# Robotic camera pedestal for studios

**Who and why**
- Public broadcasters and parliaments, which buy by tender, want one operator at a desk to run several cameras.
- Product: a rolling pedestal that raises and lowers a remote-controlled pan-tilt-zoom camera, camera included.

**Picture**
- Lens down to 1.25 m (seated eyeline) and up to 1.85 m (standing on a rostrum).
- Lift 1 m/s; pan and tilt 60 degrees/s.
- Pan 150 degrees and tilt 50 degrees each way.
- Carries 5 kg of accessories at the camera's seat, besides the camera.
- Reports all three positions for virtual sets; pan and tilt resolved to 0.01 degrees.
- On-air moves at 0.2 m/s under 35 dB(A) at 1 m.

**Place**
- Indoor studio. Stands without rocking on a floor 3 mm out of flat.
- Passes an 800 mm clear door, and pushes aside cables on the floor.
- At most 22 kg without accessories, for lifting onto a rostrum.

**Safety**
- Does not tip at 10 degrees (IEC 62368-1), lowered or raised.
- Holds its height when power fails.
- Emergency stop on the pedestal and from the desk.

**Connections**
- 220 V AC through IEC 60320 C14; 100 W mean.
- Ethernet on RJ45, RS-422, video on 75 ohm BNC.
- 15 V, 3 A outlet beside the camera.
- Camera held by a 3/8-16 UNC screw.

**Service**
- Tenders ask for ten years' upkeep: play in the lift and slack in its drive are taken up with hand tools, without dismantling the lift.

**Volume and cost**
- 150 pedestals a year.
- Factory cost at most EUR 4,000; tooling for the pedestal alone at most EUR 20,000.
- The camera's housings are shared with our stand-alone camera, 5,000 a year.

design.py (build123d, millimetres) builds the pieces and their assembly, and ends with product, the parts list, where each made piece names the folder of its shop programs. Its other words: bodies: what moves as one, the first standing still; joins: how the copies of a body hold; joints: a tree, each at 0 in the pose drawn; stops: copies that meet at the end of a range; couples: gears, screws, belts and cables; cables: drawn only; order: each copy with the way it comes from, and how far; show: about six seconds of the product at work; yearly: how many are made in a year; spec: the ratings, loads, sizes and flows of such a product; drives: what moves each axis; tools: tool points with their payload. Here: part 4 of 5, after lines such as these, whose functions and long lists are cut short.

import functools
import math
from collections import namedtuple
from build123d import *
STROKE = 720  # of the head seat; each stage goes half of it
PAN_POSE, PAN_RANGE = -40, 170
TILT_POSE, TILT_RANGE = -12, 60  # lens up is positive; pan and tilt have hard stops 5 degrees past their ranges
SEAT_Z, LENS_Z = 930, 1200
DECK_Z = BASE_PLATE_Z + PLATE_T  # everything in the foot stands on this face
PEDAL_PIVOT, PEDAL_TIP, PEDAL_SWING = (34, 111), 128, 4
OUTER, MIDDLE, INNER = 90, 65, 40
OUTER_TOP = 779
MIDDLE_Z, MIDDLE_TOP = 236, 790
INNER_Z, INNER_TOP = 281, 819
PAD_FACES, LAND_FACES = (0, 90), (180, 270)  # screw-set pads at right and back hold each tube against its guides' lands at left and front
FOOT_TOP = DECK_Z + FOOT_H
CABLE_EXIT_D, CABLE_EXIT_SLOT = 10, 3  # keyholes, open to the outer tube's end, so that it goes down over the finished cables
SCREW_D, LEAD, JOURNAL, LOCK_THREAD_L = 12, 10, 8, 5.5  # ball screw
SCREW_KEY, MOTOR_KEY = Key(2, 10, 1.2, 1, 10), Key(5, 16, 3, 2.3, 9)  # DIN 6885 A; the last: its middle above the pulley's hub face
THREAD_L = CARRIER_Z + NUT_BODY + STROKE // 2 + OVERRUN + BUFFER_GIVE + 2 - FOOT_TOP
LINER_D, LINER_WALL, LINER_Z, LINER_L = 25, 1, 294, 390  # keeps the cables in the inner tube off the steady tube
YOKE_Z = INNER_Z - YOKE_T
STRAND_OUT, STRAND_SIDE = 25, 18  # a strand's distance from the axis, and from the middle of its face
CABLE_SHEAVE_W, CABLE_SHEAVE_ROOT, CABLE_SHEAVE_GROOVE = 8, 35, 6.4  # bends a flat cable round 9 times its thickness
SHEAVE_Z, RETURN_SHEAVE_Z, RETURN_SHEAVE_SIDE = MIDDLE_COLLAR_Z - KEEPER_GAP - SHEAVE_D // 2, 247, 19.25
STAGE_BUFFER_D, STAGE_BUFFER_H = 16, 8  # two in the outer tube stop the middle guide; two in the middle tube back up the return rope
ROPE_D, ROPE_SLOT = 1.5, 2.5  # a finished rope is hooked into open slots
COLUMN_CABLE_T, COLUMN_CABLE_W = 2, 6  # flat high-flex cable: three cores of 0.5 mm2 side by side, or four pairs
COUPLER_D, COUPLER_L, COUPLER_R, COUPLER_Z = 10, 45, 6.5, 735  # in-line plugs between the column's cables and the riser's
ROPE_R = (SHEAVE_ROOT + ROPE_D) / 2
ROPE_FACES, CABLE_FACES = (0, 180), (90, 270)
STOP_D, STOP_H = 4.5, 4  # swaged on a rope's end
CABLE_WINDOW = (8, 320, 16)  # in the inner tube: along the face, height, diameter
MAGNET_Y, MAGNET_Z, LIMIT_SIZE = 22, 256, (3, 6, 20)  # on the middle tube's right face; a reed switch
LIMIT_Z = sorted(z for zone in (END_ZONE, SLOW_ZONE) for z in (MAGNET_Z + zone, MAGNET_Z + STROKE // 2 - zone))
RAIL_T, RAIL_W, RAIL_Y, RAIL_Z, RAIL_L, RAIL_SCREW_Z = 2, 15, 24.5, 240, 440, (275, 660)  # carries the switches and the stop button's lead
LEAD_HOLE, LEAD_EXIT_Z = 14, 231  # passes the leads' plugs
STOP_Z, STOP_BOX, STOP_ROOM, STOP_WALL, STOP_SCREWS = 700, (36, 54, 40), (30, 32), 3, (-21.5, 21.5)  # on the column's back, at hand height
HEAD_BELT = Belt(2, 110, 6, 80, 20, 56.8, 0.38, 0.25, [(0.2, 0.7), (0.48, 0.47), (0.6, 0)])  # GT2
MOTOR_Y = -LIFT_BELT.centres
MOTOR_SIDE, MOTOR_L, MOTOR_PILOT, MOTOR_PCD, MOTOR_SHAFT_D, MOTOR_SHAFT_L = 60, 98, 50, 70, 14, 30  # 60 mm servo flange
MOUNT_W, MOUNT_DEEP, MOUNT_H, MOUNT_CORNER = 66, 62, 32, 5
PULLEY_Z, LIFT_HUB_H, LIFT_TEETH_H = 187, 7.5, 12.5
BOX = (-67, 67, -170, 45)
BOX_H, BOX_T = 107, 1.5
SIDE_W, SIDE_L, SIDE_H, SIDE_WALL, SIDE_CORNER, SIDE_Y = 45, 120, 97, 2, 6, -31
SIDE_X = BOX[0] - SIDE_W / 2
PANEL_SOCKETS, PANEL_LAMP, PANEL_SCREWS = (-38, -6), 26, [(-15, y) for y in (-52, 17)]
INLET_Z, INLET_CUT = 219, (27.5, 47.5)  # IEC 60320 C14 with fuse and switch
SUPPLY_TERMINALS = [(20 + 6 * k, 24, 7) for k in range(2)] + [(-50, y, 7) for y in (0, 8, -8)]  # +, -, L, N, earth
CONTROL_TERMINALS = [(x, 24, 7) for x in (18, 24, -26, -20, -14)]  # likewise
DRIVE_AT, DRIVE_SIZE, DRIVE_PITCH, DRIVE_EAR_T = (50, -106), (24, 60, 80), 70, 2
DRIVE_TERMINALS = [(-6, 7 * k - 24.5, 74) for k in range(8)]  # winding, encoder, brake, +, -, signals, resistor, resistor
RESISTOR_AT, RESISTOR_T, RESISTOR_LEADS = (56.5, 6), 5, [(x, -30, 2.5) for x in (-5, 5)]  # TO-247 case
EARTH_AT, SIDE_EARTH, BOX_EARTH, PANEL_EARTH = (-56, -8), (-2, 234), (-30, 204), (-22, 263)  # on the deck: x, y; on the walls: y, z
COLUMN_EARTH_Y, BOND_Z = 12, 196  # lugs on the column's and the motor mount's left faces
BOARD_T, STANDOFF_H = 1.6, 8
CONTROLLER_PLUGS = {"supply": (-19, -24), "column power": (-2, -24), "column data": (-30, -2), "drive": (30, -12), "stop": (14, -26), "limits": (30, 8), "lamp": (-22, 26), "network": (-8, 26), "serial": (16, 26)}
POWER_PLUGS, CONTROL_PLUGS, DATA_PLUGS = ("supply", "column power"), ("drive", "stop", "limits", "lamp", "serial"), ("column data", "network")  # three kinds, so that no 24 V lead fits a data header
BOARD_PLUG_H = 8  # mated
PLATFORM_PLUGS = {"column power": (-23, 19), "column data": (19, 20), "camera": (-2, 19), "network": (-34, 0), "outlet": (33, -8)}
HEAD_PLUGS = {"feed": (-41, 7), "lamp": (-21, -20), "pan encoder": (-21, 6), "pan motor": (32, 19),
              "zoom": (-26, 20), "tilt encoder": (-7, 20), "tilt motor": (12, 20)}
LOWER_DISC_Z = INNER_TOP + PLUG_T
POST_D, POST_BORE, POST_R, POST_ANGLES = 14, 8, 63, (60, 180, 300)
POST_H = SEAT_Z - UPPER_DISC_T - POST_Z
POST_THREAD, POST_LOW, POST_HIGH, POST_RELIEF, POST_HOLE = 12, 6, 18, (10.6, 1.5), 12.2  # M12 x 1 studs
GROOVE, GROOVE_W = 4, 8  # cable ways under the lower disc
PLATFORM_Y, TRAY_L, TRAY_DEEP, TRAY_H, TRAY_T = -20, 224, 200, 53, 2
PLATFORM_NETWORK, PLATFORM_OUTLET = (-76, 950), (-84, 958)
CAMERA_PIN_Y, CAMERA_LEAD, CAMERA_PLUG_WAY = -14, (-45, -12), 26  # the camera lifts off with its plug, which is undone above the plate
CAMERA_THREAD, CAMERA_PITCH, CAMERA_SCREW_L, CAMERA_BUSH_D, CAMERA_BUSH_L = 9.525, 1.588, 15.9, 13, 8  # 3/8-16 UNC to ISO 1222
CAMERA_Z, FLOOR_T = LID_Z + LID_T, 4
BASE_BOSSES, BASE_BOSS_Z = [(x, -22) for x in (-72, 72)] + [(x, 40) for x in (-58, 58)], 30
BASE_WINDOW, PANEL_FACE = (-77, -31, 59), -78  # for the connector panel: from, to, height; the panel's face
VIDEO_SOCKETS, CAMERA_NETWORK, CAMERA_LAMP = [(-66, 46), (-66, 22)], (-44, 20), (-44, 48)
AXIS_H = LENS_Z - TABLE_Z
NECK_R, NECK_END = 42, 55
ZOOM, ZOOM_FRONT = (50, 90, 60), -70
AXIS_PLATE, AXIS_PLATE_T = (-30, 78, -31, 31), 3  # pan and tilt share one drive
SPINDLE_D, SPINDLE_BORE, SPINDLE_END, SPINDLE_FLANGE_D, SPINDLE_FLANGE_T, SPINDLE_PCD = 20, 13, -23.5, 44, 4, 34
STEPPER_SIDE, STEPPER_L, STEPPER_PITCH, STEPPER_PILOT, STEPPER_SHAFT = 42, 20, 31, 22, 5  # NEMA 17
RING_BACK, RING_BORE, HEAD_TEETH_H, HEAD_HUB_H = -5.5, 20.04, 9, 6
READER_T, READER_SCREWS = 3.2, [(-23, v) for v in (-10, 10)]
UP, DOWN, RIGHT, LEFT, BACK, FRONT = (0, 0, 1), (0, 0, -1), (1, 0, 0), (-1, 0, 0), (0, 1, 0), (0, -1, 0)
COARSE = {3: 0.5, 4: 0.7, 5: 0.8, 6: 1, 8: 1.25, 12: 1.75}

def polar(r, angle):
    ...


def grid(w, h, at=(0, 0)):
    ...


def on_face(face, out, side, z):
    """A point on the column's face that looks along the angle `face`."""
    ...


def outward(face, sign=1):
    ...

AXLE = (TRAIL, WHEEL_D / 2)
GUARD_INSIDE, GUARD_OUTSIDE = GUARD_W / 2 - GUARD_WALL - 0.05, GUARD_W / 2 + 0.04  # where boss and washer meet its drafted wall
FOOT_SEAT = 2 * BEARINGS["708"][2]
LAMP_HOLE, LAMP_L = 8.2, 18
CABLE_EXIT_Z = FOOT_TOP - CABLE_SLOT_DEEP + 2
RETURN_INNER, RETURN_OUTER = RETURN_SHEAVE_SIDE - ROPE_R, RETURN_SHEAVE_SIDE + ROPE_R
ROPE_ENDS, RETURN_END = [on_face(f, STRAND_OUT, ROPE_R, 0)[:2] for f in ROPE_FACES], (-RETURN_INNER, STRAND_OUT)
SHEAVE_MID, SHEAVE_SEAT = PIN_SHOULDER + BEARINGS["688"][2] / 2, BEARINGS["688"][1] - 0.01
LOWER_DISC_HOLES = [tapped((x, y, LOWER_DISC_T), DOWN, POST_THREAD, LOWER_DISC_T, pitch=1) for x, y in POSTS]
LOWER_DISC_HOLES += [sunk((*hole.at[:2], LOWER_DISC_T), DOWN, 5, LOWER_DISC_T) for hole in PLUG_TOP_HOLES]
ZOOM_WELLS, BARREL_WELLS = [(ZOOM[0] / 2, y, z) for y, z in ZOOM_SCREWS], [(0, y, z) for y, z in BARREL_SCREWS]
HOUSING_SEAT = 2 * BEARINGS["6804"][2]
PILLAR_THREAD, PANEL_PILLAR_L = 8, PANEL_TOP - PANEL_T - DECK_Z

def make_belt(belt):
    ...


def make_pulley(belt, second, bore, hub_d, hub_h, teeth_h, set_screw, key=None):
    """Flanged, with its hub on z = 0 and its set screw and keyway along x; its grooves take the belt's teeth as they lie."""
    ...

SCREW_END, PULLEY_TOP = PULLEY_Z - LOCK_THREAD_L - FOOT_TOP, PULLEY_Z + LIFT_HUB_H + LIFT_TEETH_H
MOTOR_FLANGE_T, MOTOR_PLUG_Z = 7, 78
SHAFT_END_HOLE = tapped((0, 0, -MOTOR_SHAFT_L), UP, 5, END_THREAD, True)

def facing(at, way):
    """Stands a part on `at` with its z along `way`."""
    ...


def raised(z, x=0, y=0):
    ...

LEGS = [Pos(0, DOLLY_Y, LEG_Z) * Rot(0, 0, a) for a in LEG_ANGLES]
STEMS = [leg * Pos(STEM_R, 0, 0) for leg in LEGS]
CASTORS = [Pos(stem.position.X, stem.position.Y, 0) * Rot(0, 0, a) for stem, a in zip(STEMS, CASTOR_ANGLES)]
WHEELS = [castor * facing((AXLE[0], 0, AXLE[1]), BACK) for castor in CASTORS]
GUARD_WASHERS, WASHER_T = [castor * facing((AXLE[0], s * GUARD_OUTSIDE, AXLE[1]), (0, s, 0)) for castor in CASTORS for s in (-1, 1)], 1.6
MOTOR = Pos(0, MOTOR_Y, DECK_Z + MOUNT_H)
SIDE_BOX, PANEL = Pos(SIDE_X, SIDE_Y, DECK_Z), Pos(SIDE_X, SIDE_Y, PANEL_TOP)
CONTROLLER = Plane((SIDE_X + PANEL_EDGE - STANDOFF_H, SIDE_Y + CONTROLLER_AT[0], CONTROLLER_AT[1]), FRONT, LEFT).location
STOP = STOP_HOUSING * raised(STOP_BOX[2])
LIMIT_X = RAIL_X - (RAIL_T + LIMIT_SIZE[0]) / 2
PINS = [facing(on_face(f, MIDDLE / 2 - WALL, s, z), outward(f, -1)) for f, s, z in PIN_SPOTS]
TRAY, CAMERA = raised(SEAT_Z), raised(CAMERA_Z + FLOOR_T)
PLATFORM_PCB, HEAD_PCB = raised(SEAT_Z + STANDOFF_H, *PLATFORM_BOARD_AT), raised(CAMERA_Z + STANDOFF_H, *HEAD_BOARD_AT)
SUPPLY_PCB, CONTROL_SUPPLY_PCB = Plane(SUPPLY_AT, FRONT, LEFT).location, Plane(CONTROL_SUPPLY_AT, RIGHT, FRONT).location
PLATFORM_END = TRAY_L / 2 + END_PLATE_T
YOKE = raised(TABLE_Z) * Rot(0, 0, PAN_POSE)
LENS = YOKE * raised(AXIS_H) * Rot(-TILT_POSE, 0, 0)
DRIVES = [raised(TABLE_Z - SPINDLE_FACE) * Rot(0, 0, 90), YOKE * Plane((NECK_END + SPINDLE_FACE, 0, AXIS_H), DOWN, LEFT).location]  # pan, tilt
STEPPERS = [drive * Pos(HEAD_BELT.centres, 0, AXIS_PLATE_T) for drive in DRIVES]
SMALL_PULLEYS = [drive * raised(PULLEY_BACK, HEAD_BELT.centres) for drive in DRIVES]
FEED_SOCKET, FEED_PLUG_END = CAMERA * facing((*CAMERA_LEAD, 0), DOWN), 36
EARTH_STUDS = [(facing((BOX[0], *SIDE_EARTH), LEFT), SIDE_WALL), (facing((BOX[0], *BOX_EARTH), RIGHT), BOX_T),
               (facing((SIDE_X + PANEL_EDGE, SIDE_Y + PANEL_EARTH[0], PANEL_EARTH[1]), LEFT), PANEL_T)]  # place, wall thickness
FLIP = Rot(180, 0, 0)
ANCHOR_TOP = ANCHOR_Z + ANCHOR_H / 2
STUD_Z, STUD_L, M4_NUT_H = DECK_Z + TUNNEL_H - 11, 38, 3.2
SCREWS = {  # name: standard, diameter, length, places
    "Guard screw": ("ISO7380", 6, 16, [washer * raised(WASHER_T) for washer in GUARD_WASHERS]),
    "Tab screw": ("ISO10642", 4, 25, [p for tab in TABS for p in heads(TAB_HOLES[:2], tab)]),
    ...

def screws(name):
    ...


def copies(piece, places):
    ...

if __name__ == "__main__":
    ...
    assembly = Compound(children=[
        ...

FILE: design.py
        *copies(make_pulley(HEAD_BELT, True, STEPPER_SHAFT, 15, HEAD_HUB_H, HEAD_TEETH_H, 3), SMALL_PULLEYS),  # Head motor pulley
        *copies(make_belt(HEAD_BELT), [drive * raised(RING_BACK - HEAD_TEETH_H / 2) for drive in DRIVES]),  # Head belt
        *screws("Guard screw"),  # Guard screw
        *screws("Tab screw"),  # Tab screw
        *screws("Leg end screw"),  # Leg end screw
        *screws("Leg bolt"),  # Leg bolt
        *screws("Base bolt"),  # Base bolt
        *screws("Deck bolt"),  # Deck bolt
        *screws("Belt cover screw"),  # Belt cover screw
        *screws("Foot bolt"),  # Foot bolt
        *screws("Deck screw"),  # Deck screw
        *screws("Earth screw"),  # Earth screw
        *screws("Accessory screw"),  # Accessory screw
        *screws("Tray accessory screw"),  # Tray accessory screw
        *screws("Upper disc screw"),  # Upper disc screw
        *screws("Bracket screw"),  # Bracket screw
        *screws("Servo drive screw"),  # Servo drive screw
        *screws("Resistor screw"),  # Resistor screw
        *screws("Mount screw"),  # Mount screw
        *screws("Motor screw"),  # Motor screw
        *screws("Lift pulley screw"),  # Lift pulley screw
        *screws("Shaft end screw"),  # Shaft end screw
        *screws("Pad screw"),  # Pad screw
        *screws("Retainer screw"),  # Retainer screw
        *screws("Foot screw"),  # Foot screw
        *screws("Outer rim screw"),  # Outer rim screw
        *screws("Anchor screw"),  # Anchor screw
        *screws("Limit switch screw"),  # Limit switch screw
        *screws("Stop housing screw"),  # Stop housing screw
        *screws("Middle rim screw"),  # Middle rim screw
        *screws("Sheave screw"),  # Sheave screw
        *screws("Buffer screw"),  # Buffer screw
        *screws("Carrier screw with thread lock"),  # Carrier screw with thread lock
        *screws("Ball nut screw"),  # Ball nut screw
        *screws("Yoke screw with thread lock"),  # Yoke screw with thread lock
        *screws("Plug screw"),  # Plug screw
        *screws("Disc screw"),  # Disc screw
        *screws("Box screw"),  # Box screw
        *screws("Cap screw"),  # Cap screw
        *screws("Strip screw"),  # Strip screw
        *screws("Panel screw"),  # Panel screw
        *screws("Board screw"),  # Board screw
        *screws("Tray screw with thread lock"),  # Tray screw with thread lock
        *screws("Camera plate screw"),  # Camera plate screw
        *screws("Connector panel screw"),  # Connector panel screw
        *screws("Camera floor screw"),  # Camera floor screw
        *screws("Housing screw"),  # Housing screw
        *screws("Stepper screw"),  # Stepper screw
        *screws("Reader screw"),  # Reader screw
        *screws("Axis plate screw"),  # Axis plate screw
        *screws("Spindle screw"),  # Spindle screw
        *screws("Head pulley screw"),  # Head pulley screw
        *screws("Cover screw"),  # Cover screw
        *screws("Zoom block screw"),  # Zoom block screw
        *screws("Barrel screw"),  # Barrel screw
    ])


# ================================================================ the product
def named(piece, *numbers):
    return [f"{piece}-{n}" for n in numbers or (1,)]


def first(piece, count):
    return named(piece, *range(1, count + 1))


def ones(*pieces):
    return [f"{piece}-1" for piece in pieces]


def nth(n, *pieces):
    return [f"{piece}-{n}" for piece in pieces]


def share(piece, n, count):
    """The nth set of `count` copies."""
    return named(piece, *range((n - 1) * count + 1, n * count + 1))


def all_screws(*names):
    return [copy for name in names for copy in first(name, len(SCREWS[name][3]))]


def xyz(v):
    return [round(c, 4) + 0 for c in Vector(v)]


def axis_of(place, way=UP):
    return xyz(Plane(place).from_local_coords(way) - place.position)


def spot(place, *at):
    return xyz(Plane(place).from_local_coords(at))


def made(material, finish):
    return {"material": material, "finish": finish}


def unit(name, material, finish, grams, *threads, **more):
    return {"bought": name, "material": material, "finish": finish, "grams": grams, **({"threads": list(threads)} if threads else {}), **more}


def thread(male, d, pitch, start, end):
    return {"male": male, "d": d, "pitch": pitch, "from": xyz(start), "to": xyz(end)}


def taps(holes):
    return [thread(False, h.d, h.pitch, h.at, Vector(h.at) + Vector(h.along) * h.depth) for h in holes if h.pitch]


BLACK, BARE, POWDER = "black anodised", "aluminium", "black paint"
ANODISED, EXTRUDED, PLAIN = made("aluminium 6061-T6", BLACK), made("aluminium 6063-T6", BLACK), made("aluminium 6061-T6", BARE)
SHEET, ACETAL, MOULDED, FR4 = made("aluminium 5052-H32", POWDER), made("acetal (POM)", "black plastic"), made("PC-ABS", "black plastic"), made("FR4", "green plastic")
MADE = {
    "Base plate": ANODISED, "Dolly plate": ANODISED, "Belt cover": SHEET, "Hub plate": ANODISED, "Leg": EXTRUDED, "Leg sleeve": made("aluminium 6063-T6", BARE), "Leg end": ANODISED, "Leg tab": ANODISED, "Cable guard": made("PA6-GF30", "black plastic"),
    "Foot block": PLAIN, "Bearing retainer": PLAIN, "Motor mount": PLAIN, "Corner block": PLAIN, "Supply bracket": made("aluminium 5052-H32", BARE), "Drive box": SHEET, "Motor cap": ANODISED, "Side box": EXTRUDED, "Socket panel": SHEET,
    "Outer tube": EXTRUDED, "Middle tube": EXTRUDED, "Inner tube": EXTRUDED, "Outer collar": ACETAL, "Middle collar": ACETAL, "Middle guide": ACETAL, "Inner guide": ACETAL,
    "Nut carrier": PLAIN, "Steady tube": made("aluminium 6063-T6", BARE), "Tip bush": ACETAL, "Rope yoke": PLAIN, "Rope anchor": PLAIN, "Sheave": PLAIN, "Sheave pin": made("stainless steel 303", "stainless steel"),
    "Column plug": ANODISED, "Lower disc": {**ANODISED, "threads": taps(LOWER_DISC_HOLES)}, "Upper disc": ANODISED,
    "Riser post": {**ANODISED, "threads": [thread(True, POST_THREAD, 1, (0, 0, -1.5), (0, 0, -POST_LOW)), thread(True, POST_THREAD, 1, (0, 0, POST_H + 1.5), (0, 0, POST_H + POST_HIGH))]},
    "Platform tray": SHEET, "Left end plate": SHEET, "Right end plate": SHEET, "Camera plate": ANODISED, "Camera floor": ANODISED,
    "Connector panel": SHEET, "Camera base": MOULDED, "Turntable": MOULDED, "Arm cover": MOULDED, "Right barrel shell": MOULDED, "Left barrel shell": MOULDED, "Lens hood": MOULDED,
    "Axis plate": PLAIN, "Bearing housing": PLAIN, "Axis spindle": ANODISED, "Controller board": FR4, "Platform board": FR4, "Head board": FR4,
    "Guide pad": ACETAL, "Cable sheave": PLAIN, "Cable liner": made("aluminium 6063-T6", BARE), "Switch rail": PLAIN, "Stop housing": ANODISED,
    "Cross bracket": made("aluminium 5052-H32", BARE), "Seam strip": ANODISED, "Left corner cover": SHEET, "Right corner cover": SHEET,
}

CASTOR = "braked swivel castor 100 x 30, M12 stem, ball swivel, polyurethane tyre"
BALL_SCREW = f"ball screw and nut {SCREW_D} x {LEAD}, rolled, thread {THREAD_L} long, ends machined, with keyway"
LIFT_MOTOR = "brushless servo motor 60 mm, 24 V 200 W, 0.64 N m, 3000 rpm, spring-applied brake 1.3 N m, 23-bit encoder"
HEAD_MOTOR = "stepper motor NEMA 17 x 20, 0.14 N m, 1 A"
ENCODER = "off-axis magnetic ring encoder, 18-bit absolute, bore 20"
STOP_UNIT = "emergency stop button 16 mm, latching, twist release, 2 NC contacts, 24 V 3 A"
SCREW_BEARING = "angular-contact ball bearing 708, 8 x 22 x 7"


def pulley_thread(bore, hub_d, hub_h, size):
    return thread(False, size, COARSE[size], (hub_d / 2, 0, hub_h / 2), (bore / 2, 0, hub_h / 2))


def panel_thread(d, pitch, z0, z1, male=True):
    return thread(male, d, pitch, (0, 0, z0), (0, 0, z1))


BOUGHT = {
    "Castor head": unit(CASTOR, "steel", "blackened steel", 70, panel_thread(12, 1.75, 0, 25)),
    "Castor fork": unit(CASTOR, "steel", "black paint", 190, *[thread(False, 6, 1, (AXLE[0], s * GUARD_INSIDE, AXLE[1]), (AXLE[0], s * (GUARD_INSIDE - 12), AXLE[1])) for s in (-1, 1)]),
    "Castor wheel": unit(CASTOR, "PA6", "black rubber", 140),
    "Castor pedal": unit(CASTOR, "PA6", "black plastic", 30),
    "Screw bearing inner ring": unit(SCREW_BEARING, "bearing steel", "steel", 4),
    "Screw bearing outer ring": unit(SCREW_BEARING, "bearing steel", "steel", 8),
    "Sheave bearing inner ring": {"bought": "BEARING 688"}, "Sheave bearing outer ring": {"bought": "BEARING 688"},
    "Axis bearing inner ring": {"bought": "BEARING 6804"}, "Axis bearing outer ring": {"bought": "BEARING 6804"},
    "Foot buffer": unit("self-adhesive polyurethane buffer 10 x 10", "rubber", "black rubber", 0.8),
    "Ball screw": unit(BALL_SCREW, "hardened steel", "steel", 340, panel_thread(JOURNAL, 1, SCREW_END + LOCK_THREAD_L + 1.5, SCREW_END)),
    "Ball nut": unit(BALL_SCREW, "hardened steel", "steel", 120),
    "Bearing lock nut": {"bought": "ISO4035 M8x1"},
    "Pulley spacer": unit("ground steel spacer ring 8 x 12 x 4", "steel", "steel", 2),
    "Screw key": unit("parallel key DIN6885 A 2 x 2 x 10, steel C45", "steel C45", "bright steel", 0.3),
    "Motor key": unit("parallel key DIN6885 A 5 x 5 x 16, steel C45", "steel C45", "bright steel", 2.93),
    "Shaft end washer": unit("wide washer M5, 5.5 x 20 x 2", "mild steel", "blackened steel", 4.6),
    "Small circlip": unit("shaft circlip DIN 471 8 x 0.8, groove 7.6 x 0.9", "spring steel", "blackened spring steel", 0.2, flexible=True),
    "Axis circlip": unit("shaft circlip DIN 471 20 x 1.2, groove 19 x 1.3", "spring steel", "blackened spring steel", 1.3, flexible=True),
    "Stage buffer": unit("polyurethane stop buffer 16 x 8 with M4 steel bush", "polyurethane on steel", "black rubber", 3, panel_thread(4, 0.7, 0, STAGE_BUFFER_H, False)),
    "Screw pulley": unit("toothed pulley HTD 3M, 36 teeth, bore 8 with keyway", "aluminium", BARE, 33),
    "Motor pulley": unit("toothed pulley HTD 3M, 36 teeth, bore 14 with keyway", "aluminium", BARE, 32, pulley_thread(MOTOR_SHAFT_D + 2 * MOTOR_KEY.in_hub, 28, LIFT_HUB_H, 4)),
    "Lift belt": unit("toothed belt HTD 3M, 339 x 9, 3 mm pitch", "rubber", "black rubber", 8),
    "Lift motor": unit(LIFT_MOTOR, "aluminium", "black paint", 1140), "Lift motor shaft": unit(LIFT_MOTOR, "steel", "steel", 58, *taps([SHAFT_END_HOLE])),
    "Limit switch": unit("magnetic reed limit switch 24 V 0.1 A, normally closed, with lead", "PA6", "black plastic", 1),
    "Limit magnet": {"bought": "MAGNET 6x3"},
    "Rope stop": unit("swaged stop sleeve for 1.5 mm wire rope", "stainless steel", "stainless steel", 0.4),
    "Rope terminal": unit("swaged threaded terminal M4 for 1.5 mm wire rope", "stainless steel", "stainless steel", 4, panel_thread(4, 0.7, 0, STUD_L - 10)),
    "Tensioner nut": {"bought": "ISO4032 M4"},  # one sets a rope and one locks it; the rope's pull holds them up against the foot block
    "Power supply": unit("open frame power supply 4 x 2 inch, 220 V AC to 24 V, 180 W, 270 W for 3 s, with filter and fuses", "circuit board", "green circuit board", 200),
    "Control supply": unit("open frame power supply 3 x 2 inch, 220 V AC to 24 V, 120 W, with filter and fuses", "circuit board", "green circuit board", 130),
    "Servo drive": unit("servo drive 24 V, 12 A, 35 A peak, with two torque-off inputs, end-switch inputs, bus current limit, brake output and chopper", "aluminium", "black paint", 170),
    "Braking resistor": unit("thick-film braking resistor TO-247, 4.7 ohm, 100 W on a heat sink", "ceramic", "black plastic", 6),
    **{f"{name} washer": {"bought": f"ISO7089 M{d}", "finish": "blackened steel"} for name, d in (("Guard", 6), ("Leg", 6), ("Base", 8))},
    "Rim washer": {"bought": "ISO7089 M4", "finish": "blackened steel"},
    "Mount washer": unit("heavy washer DIN 7349 M5, 15 x 2", "mild steel", "blackened steel", 2.4),
    **{name: unit(f"male-female hexagon standoff M4 x {length:g} + 8, 7 across flats, brass", "brass", "brass", grams, panel_thread(4, 0.7, -1.05, -PILLAR_THREAD), panel_thread(4, 0.7, length, length - PILLAR_THREAD, False))
       for name, length, grams in (("Base pillar", BASE_BOSS_Z, 10.8), ("Panel pillar", PANEL_PILLAR_L, 32))},
    "Earth stud": {"bought": "STUD M4x8"}, "Earth nut": {"bought": "ISO4032 M4"},

    **{name: unit(f"split nylon strain-relief bush for a hole of {d} mm, grips a flat cable {COLUMN_CABLE_T} x {COLUMN_CABLE_W}", "PA6", "black plastic", grams)
       for name, d, grams in (("Column cable bush", CABLE_EXIT_D, 0.3), ("Post bush", POST_BORE, 0.2), ("Window bush", CABLE_WINDOW[2], 0.8))},
    "Lead coupler": unit("keyed in-line plug and socket M8, mated: 3 contacts of 4 A, or 8 for data", "PA6", "black plastic", 7),
    "Power plug": unit("board header and locking plug, mated: 3 contacts of 7 A", "PA6", "black plastic", 1.5),
    "Control plug": unit("board header and locking plug, mated: 2 x 5 contacts of 1 A, one blanked off as a code", "PA6", "black plastic", 1),
    "Data plug": unit("board header and locking plug, mated: 8 contacts in one row, for data", "PA6", "white plastic", 0.6),
    "Liner cap": unit("ribbed push-in cap for a tube 25 x 1", "LDPE", "black plastic", 1.7),
    "Wiring bush": unit("push-in nylon cable bush for a 28 mm hole", "PA6", "black plastic", 0.4),
    "Lead bush": unit("push-in nylon cable bush for a 14 mm hole", "PA6", "black plastic", 0.25),
    "Spindle liner": unit("nylon cable sleeve for a 13 mm bore, cut to length", "PA6", "white plastic", 1.1),
    "Earth lug": unit("earth ring terminal M4 with toothed washer", "copper", "tin", 0.5),
    "Emergency stop button": unit(STOP_UNIT, "PA6", "yellow plastic", 12, panel_thread(16, 1, 0, -12)), "Emergency stop head": unit(STOP_UNIT, "PA6", "red plastic", 8),
    "Mains inlet": unit("snap-in mains inlet IEC 60320 C14, 250 V 10 A, with fuse T3.15 A and double-pole switch", "PA6", "black plastic", 26),
    "Bracket clinch nut": {"bought": "CLINCH M4"}, "Tray clinch nut": {"bought": "CLINCH M4"}, "Standoff": {"bought": "STANDOFF M3x8"}, "Shell insert": {"bought": "INSERT M3x6"}, "Base insert": {"bought": "INSERT M4x8"},
    "Network socket": unit("panel socket RJ45, M16 x 1 body", "PA6", "black plastic", 8, panel_thread(16, 1, 0, -12)),
    "Serial socket": unit("panel socket GX16, 9 pins, for RS-422 and the desk's stop loops", "zinc", "black paint", 12, panel_thread(16, 1, 0, 11.5)),
    "Feed socket": unit("panel socket GX16, 10 pins", "zinc", "black paint", 12, panel_thread(16, 1, 0, 11.5)),
    "Feed plug": unit("cable plug GX16, 10 female contacts, keyed", "zinc", "nickel", 16, panel_thread(16, 1, 7.2, 11.5, False)),
    "DC outlet": unit("panel socket GX16, 4 female contacts, 5 A", "zinc", "black paint", 12, panel_thread(16, 1, 0, 11.5)),
    "Socket nut": unit("panel nut M16 x 1", "brass", "black paint", 3, panel_thread(16, 1, 0, 3, False)),
    "Pilot lamp": unit("LED pilot lamp 8 mm, 24 V 15 mA", "brass", "green plastic", 4, panel_thread(8, 0.75, 0, -16)),
    "Lamp nut": unit("panel nut M8 x 0.75", "brass", "nickel", 0.6, panel_thread(8, 0.75, 0, 2, False)),
    "Video socket": unit("panel socket BNC 75 ohm, M10 x 0.75 body", "brass", "nickel", 9, panel_thread(10, 0.75, 0, -10)),
    "Video socket nut": unit("panel nut M10 x 0.75", "brass", "nickel", 1, panel_thread(10, 0.75, 0, 3, False)),
    "Post nut": {"bought": "ISO4035 M12x1"},
    "Camera pin": {"bought": "ISO2338 5x10"},
    "Camera screw": unit("socket head cap screw 3/8-16 UNC x 5/8", "steel", "blackened steel", 18, panel_thread(CAMERA_THREAD, CAMERA_PITCH, 0, -CAMERA_SCREW_L)),
    "Camera bush": unit("knurled press-in flange nut 3/8-16 UNC, 13 x 8", "stainless steel", "stainless steel", 9, panel_thread(CAMERA_THREAD, CAMERA_PITCH, 0, CAMERA_BUSH_L, False)),
    "Lens window": unit("coated glass window 72 x 2", "glass", "#101418 plastic", 20),
    "Zoom block": unit("zoom camera block 20x, 12 V 5 W, with zoom, focus and iris motors and encoders, SDI and network outputs", "PC", "black plastic", 255, *[thread(False, 3, 0.5, at, Vector(at) - Vector(6, 0, 0)) for at in ZOOM_WELLS]),
    "Encoder ring": unit(ENCODER, "steel", "steel", 18), "Encoder reader": unit(ENCODER, "FR4", "green plastic", 3),
    "Axis pulley": unit("toothed pulley GT2, 80 teeth, bore 20", "aluminium", BARE, 45, pulley_thread(SPINDLE_D, 30, HEAD_HUB_H, 3)),
    "Head motor pulley": unit("toothed pulley GT2, 20 teeth, bore 5", "aluminium", BARE, 5, pulley_thread(STEPPER_SHAFT, 15, HEAD_HUB_H, 3)),
    "Head belt": unit("toothed belt GT2, 220 x 6, 2 mm pitch", "rubber", "black rubber", 2),
    "Head motor": unit(HEAD_MOTOR, "steel", "blackened steel", 125, *[thread(False, 3, 0.5, (x, y, 0), (x, y, 4.5)) for x, y in grid(STEPPER_PITCH, STEPPER_PITCH)]),
    "Head motor shaft": unit(HEAD_MOTOR, "steel", "steel", 5),
}
BRIGHT = ("Guard screw", "Outer rim screw", "Middle rim screw", "Earth screw", "Accessory screw")
FASTENERS = {name: {"bought": f"{standard} {'' if standard == 'TAPPING' else 'M'}{d}x{length}", "finish": "stainless steel" if name in BRIGHT else "blackened steel"} for name, (standard, d, length, _) in SCREWS.items()}


# ---------------------------------------------------------------- what moves
def head_drive(n):
    """The parts of the pan (1) or tilt (2) drive that stand still."""
    return (nth(n, "Axis plate", "Bearing housing", "Encoder reader", "Head motor", "Head belt") + share("Axis bearing outer ring", n, 2) + share("Reader screw", n, 2)
            + share("Housing screw", n, 4) + share("Stepper screw", n, 4) + share("Axis plate screw", n, 4))


def head_shaft(n):
    return nth(n, "Axis spindle", "Spindle liner", "Encoder ring", "Axis pulley", "Axis circlip", "Head pulley screw") + share("Axis bearing inner ring", n, 2) + share("Spindle screw", n, 4) + share("Shell insert", n, 4)


def pads(n):
    """Of the outer collar (1), the middle collar (2), the middle guide (3) or the inner guide (4)."""
    return share("Guide pad", n, 2) + share("Pad screw", n, 4)


SHEAVES = first("Sheave", 3) + first("Cable sheave", 2)
BOARD_PLUGS = first("Power plug", len(POWER_PLUGS)) + first("Control plug", len(CONTROL_PLUGS)) + first("Data plug", len(DATA_PLUGS))
BODIES = {
    "frame": [],
    "lift rotor": ones("Lift motor shaft", "Motor pulley", "Motor key", "Lift pulley screw", "Shaft end washer", "Shaft end screw"),
    "ball screw": ones("Ball screw", "Bearing lock nut", "Tip bush", "Screw pulley", "Screw key", "Pulley spacer") + first("Screw bearing inner ring", 2) + named("Small circlip", 6),
    "middle stage": ones("Middle tube", "Middle collar", "Middle guide", "Limit magnet", "Nut carrier", "Steady tube", "Ball nut") + first("Sheave pin", 5) + first("Sheave bearing inner ring", 5) + first("Small circlip", 5)
    + first("Stage buffer", 2) + first("Buffer screw", 2) + pads(2) + pads(3) + share("Rim washer", 2, 4) + all_screws("Middle rim screw", "Sheave screw", "Carrier screw with thread lock", "Ball nut screw"),
    "inner stage": ones("Inner tube", "Inner guide", "Rope yoke", "Column plug", "Lower disc", "Upper disc", "Platform tray", "Left end plate", "Right end plate", "Platform board", "Camera plate", "Camera pin", "Camera screw",
                        "DC outlet", "Camera floor", "Head board", "Connector panel", "Camera base", "Cable liner", "Liner cap", "Camera bush", "Feed socket", "Feed plug") + pads(4) + first("Lead coupler", 2)
    + first("Left corner cover", 2) + first("Right corner cover", 2) + all_screws("Tray accessory screw", "Upper disc screw") + first("Rope stop", 3) + first("Riser post", 3) + first("Post nut", 3) + first("Tray clinch nut", 8) + named("Corner block", 7, 8, 9, 10)
    + named("Standoff", *range(5, 13)) + named("Board screw", *range(5, 13)) + named("Network socket", 2, 3) + named("Socket nut", 2, 3, 6, 7) + nth(2, "Pilot lamp", "Lamp nut") + first("Base insert", 4) + first("Base pillar", 4)
    + first("Window bush", 2) + first("Post bush", 2) + first("Video socket", 2) + first("Video socket nut", 2) + all_screws("Yoke screw with thread lock", "Plug screw", "Accessory screw", "Disc screw", "Tray screw with thread lock", "Camera plate screw", "Camera floor screw", "Connector panel screw") + head_drive(1),
    "turntable": ones("Turntable", "Arm cover") + all_screws("Cover screw") + head_shaft(1) + head_drive(2),
    "lens": ones("Right barrel shell", "Left barrel shell", "Lens hood", "Lens window", "Zoom block") + named("Shell insert", 9, 10) + all_screws("Zoom block screw", "Barrel screw") + head_shaft(2),
    "pan rotor": ones("Head motor shaft", "Head motor pulley") + named("Head pulley screw", 3),
    "tilt rotor": nth(2, "Head motor shaft", "Head motor pulley") + named("Head pulley screw", 4),
    "stop head": ones("Emergency stop head"),
    **{f"sheave {n}": [sheave, f"Sheave bearing outer ring-{n}"] for n, sheave in enumerate(SHEAVES, 1)},
    **{f"castor {n}": nth(n, "Castor fork", "Cable guard") + share("Guard washer", n, 2) + share("Guard screw", n, 2) for n in (1, 2, 3)},
    **{f"wheel {n}": nth(n, "Castor wheel") for n in (1, 2, 3)},
    **{f"pedal {n}": nth(n, "Castor pedal") for n in (1, 2, 3)},
}


def joint(name, kind, on, moves, place, **more):
    return {"name": name, "type": kind, "on": on, "moves": moves, "at": xyz(place.position), "axis": axis_of(place), **more}


JOINTS = [
    joint("lift", "slide", "frame", "inner stage", raised(MIDDLE_TOP), range=[0, STROKE]),
    joint("middle stage", "slide", "frame", "middle stage", raised(OUTER_TOP), range=[0, STROKE / 2]),
    joint("ball screw", "hinge", "frame", "ball screw", raised(FOOT_TOP - FOOT_SEAT / 2)),
    joint("lift rotor", "hinge", "frame", "lift rotor", MOTOR),
    joint("pan", "hinge", "inner stage", "turntable", DRIVES[0] * raised(AXIS_PLATE_T + HOUSING_SEAT / 2), range=[-PAN_RANGE - PAN_POSE, PAN_RANGE - PAN_POSE]),
    joint("pan rotor", "hinge", "inner stage", "pan rotor", STEPPERS[0]),
    joint("tilt", "hinge", "turntable", "lens", DRIVES[1] * raised(AXIS_PLATE_T + HOUSING_SEAT / 2), range=[-TILT_RANGE - TILT_POSE, TILT_RANGE - TILT_POSE]),
    joint("tilt rotor", "hinge", "turntable", "tilt rotor", STEPPERS[1]),
    joint("emergency stop", "slide", "frame", "stop head", STOP * FLIP, range=[0, 4], holds_by=ones("Emergency stop head", "Emergency stop button")),
    *[joint(f"sheave {n}", "hinge", "middle stage", f"sheave {n}", pin * raised(SHEAVE_MID)) for n, pin in enumerate(PINS, 1)],
    *[joint(f"swivel {n}", "hinge", "frame", f"castor {n}", stem * raised(-6)) for n, stem in enumerate(STEMS, 1)],
    *[joint(f"wheel {n}", "hinge", f"castor {n}", f"wheel {n}", wheel) for n, wheel in enumerate(WHEELS, 1)],
    *[joint(f"pedal {n}", "hinge", f"castor {n}", f"pedal {n}", castor * facing((PEDAL_PIVOT[0], 0, PEDAL_PIVOT[1]), BACK), range=[0, PEDAL_SWING], holds_by=nth(n, "Castor pedal", "Castor fork")) for n, castor in enumerate(CASTORS, 1)],
]
COUPLES = [  # the power goes from rotor to screw to middle stage to ropes; the chain is listed from the lift backward
    {"follows": "middle stage", "drive": "lift", "ratio": 0.5, "cable": True},
    {"follows": "ball screw", "drive": "middle stage", "ratio": -360 / LEAD, "between": ones("Ball screw", "Ball nut"), "unit": True},
    {"follows": "lift rotor", "drive": "ball screw", "between": ones("Motor pulley", "Screw pulley"), "belt": "Lift belt-1"},
    *[{"follows": f"{axis} rotor", "drive": axis, "between": nth(n, "Head motor pulley", "Axis pulley"), "belt": f"Head belt-{n}"} for n, axis in ((1, "pan"), (2, "tilt"))],
]
JOINS = [
    *[[f"Sheave bearing outer ring-{n}", sheave, "press"] for n, sheave in enumerate(SHEAVES, 1)],
    *[[copy, f"Bearing housing-{n}", "press"] for n in (1, 2) for copy in share("Axis bearing outer ring", n, 2)],
    *[[copy, host, "press"] for n, host in enumerate(ones("Socket panel", "Platform tray", "Camera floor"), 1) for copy in share("Standoff", n, 4)],
    *[[copy, f"Supply bracket-{n}", "press"] for n in (1, 2) for copy in share("Standoff", 6 + n, 2)],
    *[[f"Earth stud-{n}", host, "press"] for n, host in enumerate(ones("Side box", "Drive box", "Socket panel"), 1)],
    *[[copy, "Cross bracket-1", "press"] for copy in share("Standoff", 5, 4) + first("Bracket clinch nut", 2)],
    *[[copy, "Platform tray-1", "press"] for copy in first("Tray clinch nut", 8)],
    *[[copy, "Camera base-1", "press"] for copy in first("Base insert", 4)],
    *[[f"Shell insert-{n}", "Turntable-1" if n <= 4 else "Right barrel shell-1", "press"] for n in range(1, 11)],
    ["Lens hood-1", "Right barrel shell-1", "snap"], ["Lens hood-1", "Left barrel shell-1", "snap"],
    *[[copy, "Foot block-1", "glue"] for copy in first("Foot buffer", 4)], *[[copy, "Switch rail-1", "glue"] for copy in first("Limit switch", 4)],
    ["Cable liner-1", "Rope yoke-1", "glue"], ["Liner cap-1", "Cable liner-1", "press"],
    ["Camera pin-1", "Camera plate-1", "press"], ["Limit magnet-1", "Middle tube-1", "glue"], ["Steady tube-1", "Nut carrier-1", "glue"],
    *[[copy, "Outer tube-1", "press"] for copy in first("Column cable bush", 2) + first("Lead bush", 2)],
    *[[copy, "Inner tube-1", "press"] for copy in first("Window bush", 2)],
    *[[f"Post bush-{n}", f"Riser post-{n + 1}", "press"] for n in (1, 2)],
    *[nth(n, part, "Axis spindle") + ["glue"] for n in (1, 2) for part in ("Spindle liner", "Encoder ring")],
    ["Camera bush-1", "Camera floor-1", "press"], ["Wiring bush-1", "Side box-1", "press"],
    ["Lens window-1", "Lens hood-1", "glue"], ["Mains inlet-1", "Side box-1", "snap"],
    *[[copy, "Controller board-1", "glue"] for copy in BOARD_PLUGS],  # soldered
]


# ---------------------------------------------------------------- ropes and wiring
def cable(d, finish, *route):
    """A cable along corners, each rounded to 3.3 diameters. A name in the route says which body the next corners are on; a number sets their radius."""
    corners, body, radius = [], "frame", 3.3 * d
    for item in route:
        if isinstance(item, str):
            body = item
        elif isinstance(item, (int, float)):
            radius = item
        else:
            corners.append((body, Vector(item), radius))
    ways = [(b[1] - a[1]).normalized() for a, b in zip(corners, corners[1:])]
    points = [(corners[0][0], corners[0][1], ways[0])]
    for (body, at, radius), before, after in zip(corners[1:-1], ways, ways[1:]):
        reach = radius * math.tan(math.radians(before.get_angle(after)) / 2)
        points += [(body, at - before * reach, before), (body, at + after * reach, after)]
    points.append((corners[-1][0], corners[-1][1], ways[-1]))
    kept = [p for p, q in zip(points, [None] + points) if q is None or (p[1] - q[1]).length > 0.3]
    return {"d": d, "finish": finish, "through": [[body, xyz(at), xyz(way)] for body, at, way in kept]}


def plug(place, plugs, name, rise, side=0):
    """The corners from a plug on a board straight up by `rise`."""
    x, y = plugs[name]
    foot = BOARD_T + BOARD_PLUG_H * (plugs is CONTROLLER_PLUGS)  # the other boards' plugs aren't drawn
    return [spot(place, x + side, y, foot), spot(place, x + side, y, BOARD_T + rise)]


def controller(name, y, z, side=0):
    """From a plug of the controller board through the window into the bay beside the column."""
    start, top = plug(CONTROLLER, CONTROLLER_PLUGS, name, 20, side)
    past_inlet = [(top[0], -8, z)] * (top[2] < INLET_Z + 6 and y > 12)
    return [start, top, *past_inlet, (top[0], y, z), (BAY_X, y, z)]


def over_sheave(face, r):
    return ["middle stage", r, on_face(face, STRAND_OUT, -r, SHEAVE_Z + r), on_face(face, STRAND_OUT, r, SHEAVE_Z + r)]


def column_cables(name, face, window, post):
    """The flexing cable from the controller board to its coupler, and the riser's lead from there to the platform board.
    The first lies flat on its sheave, with 3 mm of slack so that it never shares the ropes' load, and makes a quarter twist above its window."""
    x, y, _ = on_face(face, STRAND_OUT, -STRAND_SIDE, 0)
    r, turn, (side, low, _), groove = (CABLE_SHEAVE_ROOT + COLUMN_CABLE_T) / 2, 3.2 * COLUMN_CABLE_T, CABLE_WINDOW, LOWER_DISC_Z + GROOVE / 2
    outside, inside, coupler = INNER / 2 + turn + 0.4, INNER / 2 - turn + 0.4, polar(COUPLER_R, post)
    end, above = plug(PLATFORM_PCB, PLATFORM_PLUGS, name, 26)
    return [cable(COLUMN_CABLE_T, JACKET, *controller(name, *window), (BAY_X, y, CABLE_EXIT_Z), (x, y, CABLE_EXIT_Z), *over_sheave(face, r), "inner stage", turn, on_face(face, STRAND_OUT, r, low + 50), on_face(face, outside, side, low + 15),
                  on_face(face, outside, side, low), on_face(face, inside, side, low), on_face(face, inside, side, LINER_Z + LINER_L + 10), (*coupler, COUPLER_Z - 10), (*coupler, COUPLER_Z)),
            cable(COLUMN_CABLE_T, JACKET, "inner stage", (*coupler, COUPLER_Z + COUPLER_L), (*coupler, groove), (*polar(POST_R, post), groove), (*polar(POST_R, post), above[2]), above, end)]


def to_zoom(at, rise, side):
    """From the pan spindle up the arm and through the tilt spindle to the zoom block."""
    return ["turntable", spot(YOKE, *at, rise), spot(YOKE, 88 - rise, side, rise), spot(YOKE, 108.6, side, 76), spot(YOKE, 108.6, side, AXIS_H + 2), "lens", spot(LENS, NECK_END, side, 0), spot(LENS, ZOOM[0] / 2, side, 0)]


def signal_lead(d, socket, deep, lane, at, rise, side):
    """Runs unbroken from a socket of the connector panel to the zoom block."""
    (x, z), under = socket, CAMERA_Z + STANDOFF_H + 4
    return cable(d, JACKET, "inner stage", spot(CAMERA, x, PANEL_FACE + deep, z), spot(CAMERA, x, PANEL_FACE + deep + 12, z), (*lane, under), (*spot(YOKE, *at, 0)[:2], under), *to_zoom(at, rise, side))


def from_right_bay(d, name, window, lane, left, right, y):
    """From the controller board across the front of the column, and in through the bush on its right face."""
    return [*controller(name, *window)[:-1], (left, *window), (left, -25, CROSS_Z), (left, lane, CROSS_Z), (right, lane, CROSS_Z), (right, y, CROSS_Z - 20), (right, y, LEAD_EXIT_Z), (LIMIT_X - 0.1 * (d > 2.5), y, LEAD_EXIT_Z)]


def through_pan(name, side, d):
    """From the head board's back edge up through the pan spindle into the turntable."""
    x, y, z = spot(HEAD_PCB, *HEAD_PLUGS[name], BOARD_T + d / 2)
    at = spot(YOKE, 0, side, 0)
    return ["inner stage", (x, y, z), (x, y + 8, z), (at[0], at[1], z), "turntable", spot(YOKE, 0, side, 22)]


BAY_X, CROSS_Z, STOP_LEAD_Y, STOP_LEAD_OUT = -56, DECK_Z + BOX_H - 6, RAIL_Y + 3.5, LIMIT_X - 0.1
CONTROL = [Vector(spot(CONTROL_SUPPLY_PCB, *at)) for at in CONTROL_TERMINALS]
SUPPLY, SERVO = [Vector(spot(SUPPLY_PCB, *at)) for at in SUPPLY_TERMINALS], [Vector(*DRIVE_AT, DECK_Z) + Vector(at) for at in DRIVE_TERMINALS]
RESISTOR, BESIDE_DRIVE = [Vector(*RESISTOR_AT, DECK_Z) + Vector(tip) for tip in RESISTOR_LEADS], MOTOR_SIDE / 2 + 2.5
JACKET, CORE, LAMP_LEADS = "black rubber", 2.2, (("red plastic", -1), ("black plastic", 1))
EARTH_Z = DECK_Z + CORE / 2 + 0.1
# Rails. 220 V AC, 10 A inlet: fuse (T3.15 A) and switch in the inlet, live and neutral in fully insulated receptacles to the drive's supply, and on to the control supply.
#   Earth goes to the base plate's screw, and on to both supplies, the drive box's stud and the lugs on column and motor mount, each on a bare patch;
#   a second lead goes to the studs of side box and socket panel. Above the foot there is nothing over 24 V.
#   Drive rail, 24 V, 7.5 A (11 A for 3 s): the servo drive and the brake alone. The rated 160 N at 1 m/s draws 245 W, and a whole stroke then lasts under a second.
#     The drive limits its bus current to 11 A, so the 480 N peak is there to start and to stop, not at speed.
#   Control rail, 24 V, 5 A: the controller board (5 A fuse), which feeds the column's power cable (0.5 mm2, 3.7 A at most). The lift can't pull it down.
#   15 V, 3 A from the platform board to the DC outlet. 12 V, 0.5 A and 5 V, 0.5 A on the head board; 5 V, 0.5 A on the controller board.
# Lift motor, its encoder and its brake: the servo drive's winding, encoder and brake terminals, a cable each. Braking resistor: the drive's chopper (26 V), two cores.
# Servo drive: step, direction, alarm, two torque-off lines and two end-switch lines from the controller board, one cable.
#   Reed switches, one lead: the two inner ones slow the lift and give it its home, and the two outer ones stop the drive itself.
# Stop button: its two contacts, each in series with one of the desk's stop (through the serial socket, or its bridging plug), open the coils of two self-holding relays. Either takes the drive's
#   torque off (the brake falls in) and drops the run line, which goes up the power cable and disables both stepper drivers. They stay out until a reset, which is refused if one has stuck.
# RS-422: socket, controller board, data cable, platform board, camera lead with its plug, head board.
#   Ethernet: socket, controller board, data cable, platform board, and the platform's socket, from which the user patches it to the camera's.
# Pan and tilt motors: a stepper driver each on the head board, 0.7 A a phase in 256 microsteps (0.0018 degrees at the axis). Pan and tilt encoders: its SPI port. Zoom block: its 12 V rail and serial port;
#   two 75 ohm micro-coaxes and an Ethernet lead go from the block straight to the camera's sockets. The tilt drive's two cables pass through the pan spindle, and the zoom block's four through both spindles. No fan.
# The leads of socket panel and drive box have 120 mm to spare in the bay beside the column, and the column's cables 80 mm under their couplers, so that each is plugged in the open; these loops aren't drawn
CABLES = [
    *[cable(ROPE_D, "stainless steel", on_face(f, STRAND_OUT, -STRAND_SIDE, STUD_Z + STUD_L - 10), *over_sheave(f, ROPE_R), "inner stage", on_face(f, STRAND_OUT, ROPE_R, YOKE_Z)) for f in ROPE_FACES],
    cable(ROPE_D, "stainless steel", "inner stage", (*RETURN_END, INNER_Z), "middle stage", ROPE_R, (*RETURN_END, RETURN_SHEAVE_Z - ROPE_R), (-RETURN_OUTER, STRAND_OUT, RETURN_SHEAVE_Z - ROPE_R),
          "frame", (-RETURN_OUTER, STRAND_OUT, ANCHOR_TOP + STOP_H)),
    *[cable(CORE, colour, (SIDE_X + x, 2, INLET_Z - 13), (SIDE_X + x, 2, z), (BAY_X, 2, z), (BAY_X, -42, SUPPLY[k].Z), (SUPPLY[k].X, -53, SUPPLY[k].Z), SUPPLY[k]) for colour, x, z, k in (("brown plastic", 7, 248, 2), ("blue plastic", -7, 254, 3))],
    cable(CORE, "green-yellow plastic", (SIDE_X, 2, INLET_Z - 9), (SIDE_X, 2, 251), (BAY_X, 2, 251), (BAY_X, 12, EARTH_Z), (BAY_X, EARTH_AT[1] + 4, EARTH_Z)),
    cable(CORE, "green-yellow plastic", (SIDE_X, -1.5, INLET_Z - 9), (SIDE_X, -1.5, INLET_Z - 3), (BOX[0] - 3.3, SIDE_EARTH[0], SIDE_EARTH[1] - 10), (BOX[0] - 3.3, SIDE_EARTH[0], SIDE_EARTH[1] - 4)),
    cable(CORE, "green-yellow plastic", (BAY_X, EARTH_AT[1] - 4, EARTH_Z), (BAY_X, -50, EARTH_Z), (SUPPLY[4].X, -50, SUPPLY[4].Z), SUPPLY[4]),
    cable(CORE, "green-yellow plastic", (BAY_X + 4, EARTH_AT[1], EARTH_Z), (-OUTER / 2 - 1.3, COLUMN_EARTH_Y - 4, BOND_Z)),
    cable(CORE, "green-yellow plastic", (BAY_X + 3, EARTH_AT[1] - 3, EARTH_Z), (BAY_X + 4, -60, EARTH_Z), (-MOUNT_W / 2 - 1.3, MOTOR_Y + 20, BOND_Z), (-MOUNT_W / 2 - 1.3, MOTOR_Y + 4, BOND_Z)),
    cable(CORE, "green-yellow plastic", (BAY_X - 4, EARTH_AT[1], EARTH_Z), (BOX[0] + 3, EARTH_AT[1] - 6, EARTH_Z), (BOX[0] + 3, BOX_EARTH[0], EARTH_Z), (BOX[0] + 3, BOX_EARTH[0], BOX_EARTH[1] - 4)),
    cable(CORE, "green-yellow plastic", (BOX[0] - 3.3, SIDE_EARTH[0], SIDE_EARTH[1] + 4), *[(BOX[0] - 6, y, PANEL_EARTH[1] - 5) for y in (-14, -38)], (BOX[0] - 4.8, SIDE_Y + PANEL_EARTH[0] + 4, PANEL_EARTH[1])),
    *[cable(CORE, colour, SUPPLY[k] + Vector(x, 0, 0), (SUPPLY[k].X + x, y, SUPPLY[k].Z), (SUPPLY[k].X + x, y, z), (CONTROL[k].X, CONTROL[k].Y, z), CONTROL[k])
      for colour, k, x, y, z in (("brown plastic", 2, 3, -51.5, 277), ("blue plastic", 3, -2.5, -51.5, 279.5), ("green-yellow plastic", 4, 3, -48.5, 282))],
    *[cable(CORE, colour, SUPPLY[k], (SUPPLY[k].X - 3 * k, SUPPLY[k].Y, CROSS_Z), (SUPPLY[k].X - 3 * k, lane, CROSS_Z), (SERVO[3].X + 3 * k, lane, CROSS_Z), (SERVO[3].X + 3 * k, SERVO[3 + k].Y, CROSS_Z), SERVO[3 + k])
      for k, (colour, lane) in enumerate((("red plastic", -81.5), ("black plastic", -78.5)))],
    *[cable(CORE, colour, *controller("supply", 7, z, side)[:-1], (x, 7, z), (x, -40, CROSS_Z - 4), (x, lane, CROSS_Z - 4), (CONTROL[k].X, lane, CROSS_Z - 4), CONTROL[k])
      for colour, side, z, x, lane, k in (("red plastic", -2, 252, -48.5, -66, 0), ("black plastic", 2, 249, -51, -69, 1))],
    *[cable(d, JACKET, (MOTOR_SIDE / 2 + 4, MOTOR_Y + 8 * k - 8, DECK_Z + MOUNT_H + MOTOR_PLUG_Z), (MOTOR_SIDE / 2 + 4, MOTOR_Y + 8 * k - 8, CROSS_Z), SERVO[k] + Vector(0, 0, 8), SERVO[k]) for k, d in enumerate((5, 4, 3))],
    *[cable(CORE, JACKET, tip, (tip.X, -30, tip.Z), (x, -42, z), (x, -68, z), (BESIDE_DRIVE, -68, z), (BESIDE_DRIVE, SERVO[k].Y, z + 24), (BESIDE_DRIVE, SERVO[k].Y, SERVO[k].Z - 4), SERVO[k] - Vector(4, 0, 4))
      for tip, x, z, k in zip(RESISTOR, (58, 62), (200, 205), (6, 7))],
    cable(3, JACKET, *controller("drive", 12, 267), (BAY_X, -25, CROSS_Z), (BAY_X, -75, CROSS_Z), (SERVO[5].X + 7, -75, CROSS_Z), (SERVO[5].X + 7, SERVO[5].Y, CROSS_Z), SERVO[5]),
    cable(3, JACKET, *from_right_bay(3, "stop", (7, 263), -56, BAY_X + 4, 60, STOP_LEAD_Y), (STOP_LEAD_OUT, STOP_LEAD_Y, RAIL_Z + RAIL_L), (STOP_LEAD_OUT - 1, STOP_LEAD_OUT - 1, STOP_Z), (0, STOP_LEAD_OUT, STOP_Z), spot(STOP, 0, 0, -33)),
    cable(2.5, JACKET, *from_right_bay(2.5, "limits", (17, 262), -52.5, BAY_X - 4, 56, MAGNET_Y), (LIMIT_X, MAGNET_Y, LIMIT_Z[0] - LIMIT_SIZE[2] / 2)),
    *[cable(2.5, JACKET, (LIMIT_X, MAGNET_Y, low + LIMIT_SIZE[2] / 2), (LIMIT_X, MAGNET_Y, high - LIMIT_SIZE[2] / 2)) for low, high in zip(LIMIT_Z, LIMIT_Z[1:])],
    *[cable(d, JACKET, spot(PANEL, -4 * (z < -13), y, z), spot(PANEL, -4 * (z < -13), y, z - 6), (SIDE_X - 12, SIDE_Y + y + way, 243), *plug(CONTROLLER, CONTROLLER_PLUGS, name, 12)[::-1])
      for name, d, y, z, way in (("serial", 1.6, PANEL_SOCKETS[0], -13.5, 4), ("network", 1.6, PANEL_SOCKETS[1], -18, -4))],
    *[cable(1.2, colour, spot(PANEL, -2, PANEL_LAMP + side, -LAMP_L), spot(PANEL, -2, PANEL_LAMP + side, -LAMP_L - 6), *plug(CONTROLLER, CONTROLLER_PLUGS, "lamp", 16, -side)[::-1]) for colour, side in LAMP_LEADS],
    *column_cables("column power", 90, (16, 252), POST_ANGLES[1]),
    *column_cables("column data", 270, (12, 257), POST_ANGLES[2]),
    cable(2.5, JACKET, "inner stage", *plug(PLATFORM_PCB, PLATFORM_PLUGS, "network", PLATFORM_NETWORK[1] - SEAT_Z - STANDOFF_H - BOARD_T), (18 - PLATFORM_END, *PLATFORM_NETWORK)),
    cable(4, JACKET, "inner stage", *plug(PLATFORM_PCB, PLATFORM_PLUGS, "outlet", PLATFORM_OUTLET[1] - SEAT_Z - STANDOFF_H - BOARD_T), (TRAY_L / 2 - 12, *PLATFORM_OUTLET)),
    cable(4, JACKET, "inner stage", *plug(PLATFORM_PCB, PLATFORM_PLUGS, "camera", 29), (-14, -28, SEAT_Z + STANDOFF_H + BOARD_T + 29), (-14, -18, SEAT_Z + 11), (*CAMERA_LEAD, SEAT_Z + 11), spot(FEED_SOCKET, 0, 0, FEED_PLUG_END)),
    cable(4, JACKET, "inner stage", spot(FEED_SOCKET, 0, 0, -12), (*CAMERA_LEAD, CAMERA_Z + STANDOFF_H + BOARD_T + 24), *plug(HEAD_PCB, HEAD_PLUGS, "feed", 24)[::-1]),
    signal_lead(2, CAMERA_NETWORK, 18, (-30, -24), (-3.2, 0), 25, -2.3),
    signal_lead(1.4, VIDEO_SOCKETS[0], 12, (-32, -21), (2.8, -0.8), 19.5, 2),
    signal_lead(1.4, VIDEO_SOCKETS[1], 12, (-36, -26), (2.8, 0.8), 19.5, 3.6),
    *[cable(1.2, colour, "inner stage", *[spot(CAMERA, CAMERA_LAMP[0] - side, PANEL_FACE + y, CAMERA_LAMP[1]) for y in (LAMP_L, LAMP_L + 8)], *plug(HEAD_PCB, HEAD_PLUGS, "lamp", 42, side)[::-1]) for colour, side in LAMP_LEADS],
    cable(2.5, JACKET, "inner stage", *plug(HEAD_PCB, HEAD_PLUGS, "pan motor", 45), spot(STEPPERS[0], 0, -45, STEPPER_L / 2), spot(STEPPERS[0], 0, -STEPPER_SIDE / 2, STEPPER_L / 2)),
    cable(3, JACKET, "inner stage", *plug(HEAD_PCB, HEAD_PLUGS, "pan encoder", 30.8), spot(DRIVES[0], -28.5, 5, -READER_T / 2)),
    cable(2.5, JACKET, *through_pan("tilt motor", 3.2, 2.5), spot(YOKE, 70, 3.2, 22), spot(STEPPERS[1], STEPPER_SIDE / 2, 3.2, STEPPER_L / 2)),
    cable(2.5, JACKET, *through_pan("tilt encoder", -3.2, 2.5), spot(YOKE, 64, -20, 20), spot(YOKE, 76, -35.5, 50), spot(DRIVES[1], 40, 35.5, -READER_T / 2), spot(DRIVES[1], -15, 35.5, -READER_T / 2), spot(DRIVES[1], -15, 10.5, -READER_T / 2)),
    cable(2.2, JACKET, *through_pan("zoom", 0, 2.2)[:-2], *to_zoom((0, 0), 22, 0)),
]


# ---------------------------------------------------------------- order of assembly
def put(what, way=None, travel=40, **more):
    what = [what if what[0] == "@" or what[-1].isdigit() else f"{what}-1"] if isinstance(what, str) else what
    return [{"put": what, **({"from": xyz(way), "travel": travel} if way else {}), **more}]


def group(name, *steps):
    return [{"group": name, "steps": [step for part in steps for step in part]}]


def driven(copies, sunk_by=5):
    """Screws go in along their own axes, those of one direction in one step."""
    steps = {}
    for copy in all_screws(copies) if isinstance(copies, str) else copies:
        name, n = copy.rsplit("-", 1)
        *_, length, places = SCREWS[name]
        steps.setdefault((tuple(axis_of(places[int(n) - 1])), length + sunk_by), []).append(copy)
    return [step for (way, travel), names in steps.items() for step in put(names, way, travel)]


def bearing(kind, n):
    return nth(n, f"{kind} bearing inner ring", f"{kind} bearing outer ring")


def panel_part(part, its_nut, place, housed=0):
    """A socket from the front of its panel and its nut from behind; in a housing the nut comes up from below, `housed` behind its place."""
    back = Vector(axis_of(place, DOWN))
    return put(part, axis_of(place)) + (put(its_nut, path=[xyz(back * housed), [0, 0, -90]]) if housed else put(its_nut, back, 25))


def board_on(name, n, place):
    return put(share("Standoff", n, 4), axis_of(place, DOWN), 15) + put(name, axis_of(place), 5) + driven(share("Board screw", n, 4), 50)


def earth_steps(n, *way_out):
    """A stud is clinched in from outside; lug and nut go on from inside."""
    place = EARTH_STUDS[n - 1][0]
    path = [xyz(Vector(axis_of(place)) * 12), *way_out]
    return put(f"Earth stud-{n}", axis_of(place, DOWN)) + put(f"Earth lug-{n}", path=path) + put(f"Earth nut-{n}", path=path)


def leg_steps(n):
    out = axis_of(LEGS[n - 1], RIGHT)
    return (group(f"castor {n}", put(nth(n, "Castor head", "Castor fork", "Castor wheel", "Castor pedal")), put(f"Cable guard-{n}", DOWN, 130),
                  *[put(f"Guard washer-{k}", axis_of(GUARD_WASHERS[k - 1]), 10) for k in (2 * n - 1, 2 * n)], driven(share("Guard screw", n, 2)))
            + group(f"leg {n}", put(f"Leg-{n}"), put(f"Leg end-{n}", out), driven(nth(n, "Leg end screw")), put(f"Leg tab-{n}", out), driven(share("Tab screw", n, 2)), put(f"@castor {n}", DOWN), put(share("Leg sleeve", n, 2), DOWN, 50)))


def rim_washers(n):
    return [step for k, face in enumerate(LAND_FACES, 2 * n - 1) for step in put(share("Rim washer", k, 2), outward(face), 10)]


def pad_steps(n):
    """A pad goes into its window with its screws backed off; they are set through the key holes when the column stands."""
    return [step for k, face in enumerate(PAD_FACES, 2 * n - 1) for step in put(f"@pad {k}", outward(face), 15)]


def sheave_steps(n):
    inward = axis_of(PINS[n - 1])
    return group(f"sheave {n}", put(SHEAVES[n - 1]), put(bearing("Sheave", n), inward, 15), put(f"Sheave pin-{n}", axis_of(PINS[n - 1], DOWN), 15), put(f"Small circlip-{n}", inward, 10))


def drive_steps(n):
    front, back = axis_of(DRIVES[n - 1]), axis_of(DRIVES[n - 1], DOWN)
    return group(f"drive {n}", put(f"Bearing housing-{n}"), put(bearing("Axis", 2 * n), back, 25), put(bearing("Axis", 2 * n - 1), back, 25), put(f"Axis plate-{n}", back), driven(share("Housing screw", n, 4)),
                 put(f"Encoder reader-{n}", back), driven(share("Reader screw", n, 2)), put(nth(n, "Head motor", "Head motor shaft"), front), driven(share("Stepper screw", n, 4)),
                 put(f"Head motor pulley-{n}", back), driven(named("Head pulley screw", n + 2)))


def shaft_steps(n):
    back = axis_of(DRIVES[n - 1], DOWN)
    return put(f"Encoder ring-{n}", back) + put(f"Axis pulley-{n}", back) + driven(nth(n, "Head pulley screw")) + put(f"Axis circlip-{n}", back) + put(f"Head belt-{n}", in_place="wound")


ARM_OUTWARD, ARM_INWARD, LENS_FORWARD = axis_of(YOKE, RIGHT), axis_of(YOKE, LEFT), axis_of(LENS, FRONT)

# Ropes and cables come with their ends on, and are laid into open slots and notches as the stages are nested. The return rope's free end is taped to the middle tube while the outer tube
#   goes over it; run up 60 mm, the stage brings it above the rim, where it is hooked into the anchor. The riser's two leads get their plugs on the bench, once they are through the posts.
ORDER = [
    *[step for k in range(1, 9) for step in group(f"pad {k}", put(f"Guide pad-{k}"), driven(share("Pad screw", k, 2)))],
    *group("screw", put(ones("Ball screw", "Ball nut")), put("Tip bush", UP), put("Small circlip-6", UP)),
    *group("carrier", put("Nut carrier"), put("Steady tube", UP), put("@screw", DOWN, 430), driven("Ball nut screw")),
    *group("yoke", put("Rope yoke"), put("Cable liner", UP), put("Liner cap", UP), put(first("Rope stop", 2), DOWN, 15), put("Rope stop-3", UP)),
    *group("inner stage", put("Inner tube"), put("@yoke", DOWN, 420), put("Inner guide", UP, 560), driven("Yoke screw with thread lock"), pad_steps(4), put("Window bush", BACK), put("Window bush-2", FRONT), put(first("Lead coupler", 2), UP, 100)),
    *[step for n in range(1, 6) for step in sheave_steps(n)],
    *group("foot", put("Foot block"), put(bearing("Screw", 1), UP), put(bearing("Screw", 2), UP), put("Bearing retainer", UP), driven("Retainer screw"), put(first("Foot buffer", 4), UP), put(first("Rope terminal", 2), UP)),
    *group("rail", put("Switch rail"), put(first("Limit switch", 4), LEFT)),
    *group("stop", put("Stop housing"), panel_part(ones("Emergency stop button", "Emergency stop head"), "Socket nut-4", STOP)),
    *group("outer tube", put("Outer tube"), put("Lead bush", RIGHT), put("Lead bush-2", BACK), put("@rail", UP, 560), driven("Limit switch screw"), put(named("Stage buffer", 3, 4), UP, 170), driven(named("Buffer screw", 3, 4)),
           put("@stop", BACK), driven("Stop housing screw")),
    *group("outer collar", put("Outer collar"), pad_steps(1)), *group("middle collar", put("Middle collar"), pad_steps(2)),
    *group("column", put("Middle tube"), put(first("Stage buffer", 2), UP, 140), driven(first("Buffer screw", 2)), *[put(f"@sheave {n}", UP, 80) + driven(nth(n, "Sheave screw")) for n in (1, 2, 4, 5)],
           put("@inner stage", DOWN, 600), put("@sheave 3", DOWN, 45), driven(named("Sheave screw", 3)), put("@carrier", DOWN, 430), put("Middle guide", DOWN, 100), driven("Carrier screw with thread lock"), pad_steps(3), put("Limit magnet", RIGHT, 15),
           put("@foot", DOWN, 80), put("Pulley spacer", DOWN), put("Screw key", FRONT, 60), put("Screw pulley", DOWN), put("Bearing lock nut", DOWN),
           put("@outer tube", UP, 650), driven("Foot screw"), put(first("Column cable bush", 2), LEFT), put("Earth lug-5", LEFT), driven(named("Earth screw", 2)),
           put("Rope anchor", UP, 110), driven("Anchor screw"), put("Rope stop-4", UP, 100), put("@outer collar", UP, 90), rim_washers(1), driven("Outer rim screw"),
           put("@middle collar", UP, 70), rim_washers(2), driven("Middle rim screw"), put(first("Tensioner nut", 2), DOWN), put(named("Tensioner nut", 3, 4), DOWN)),
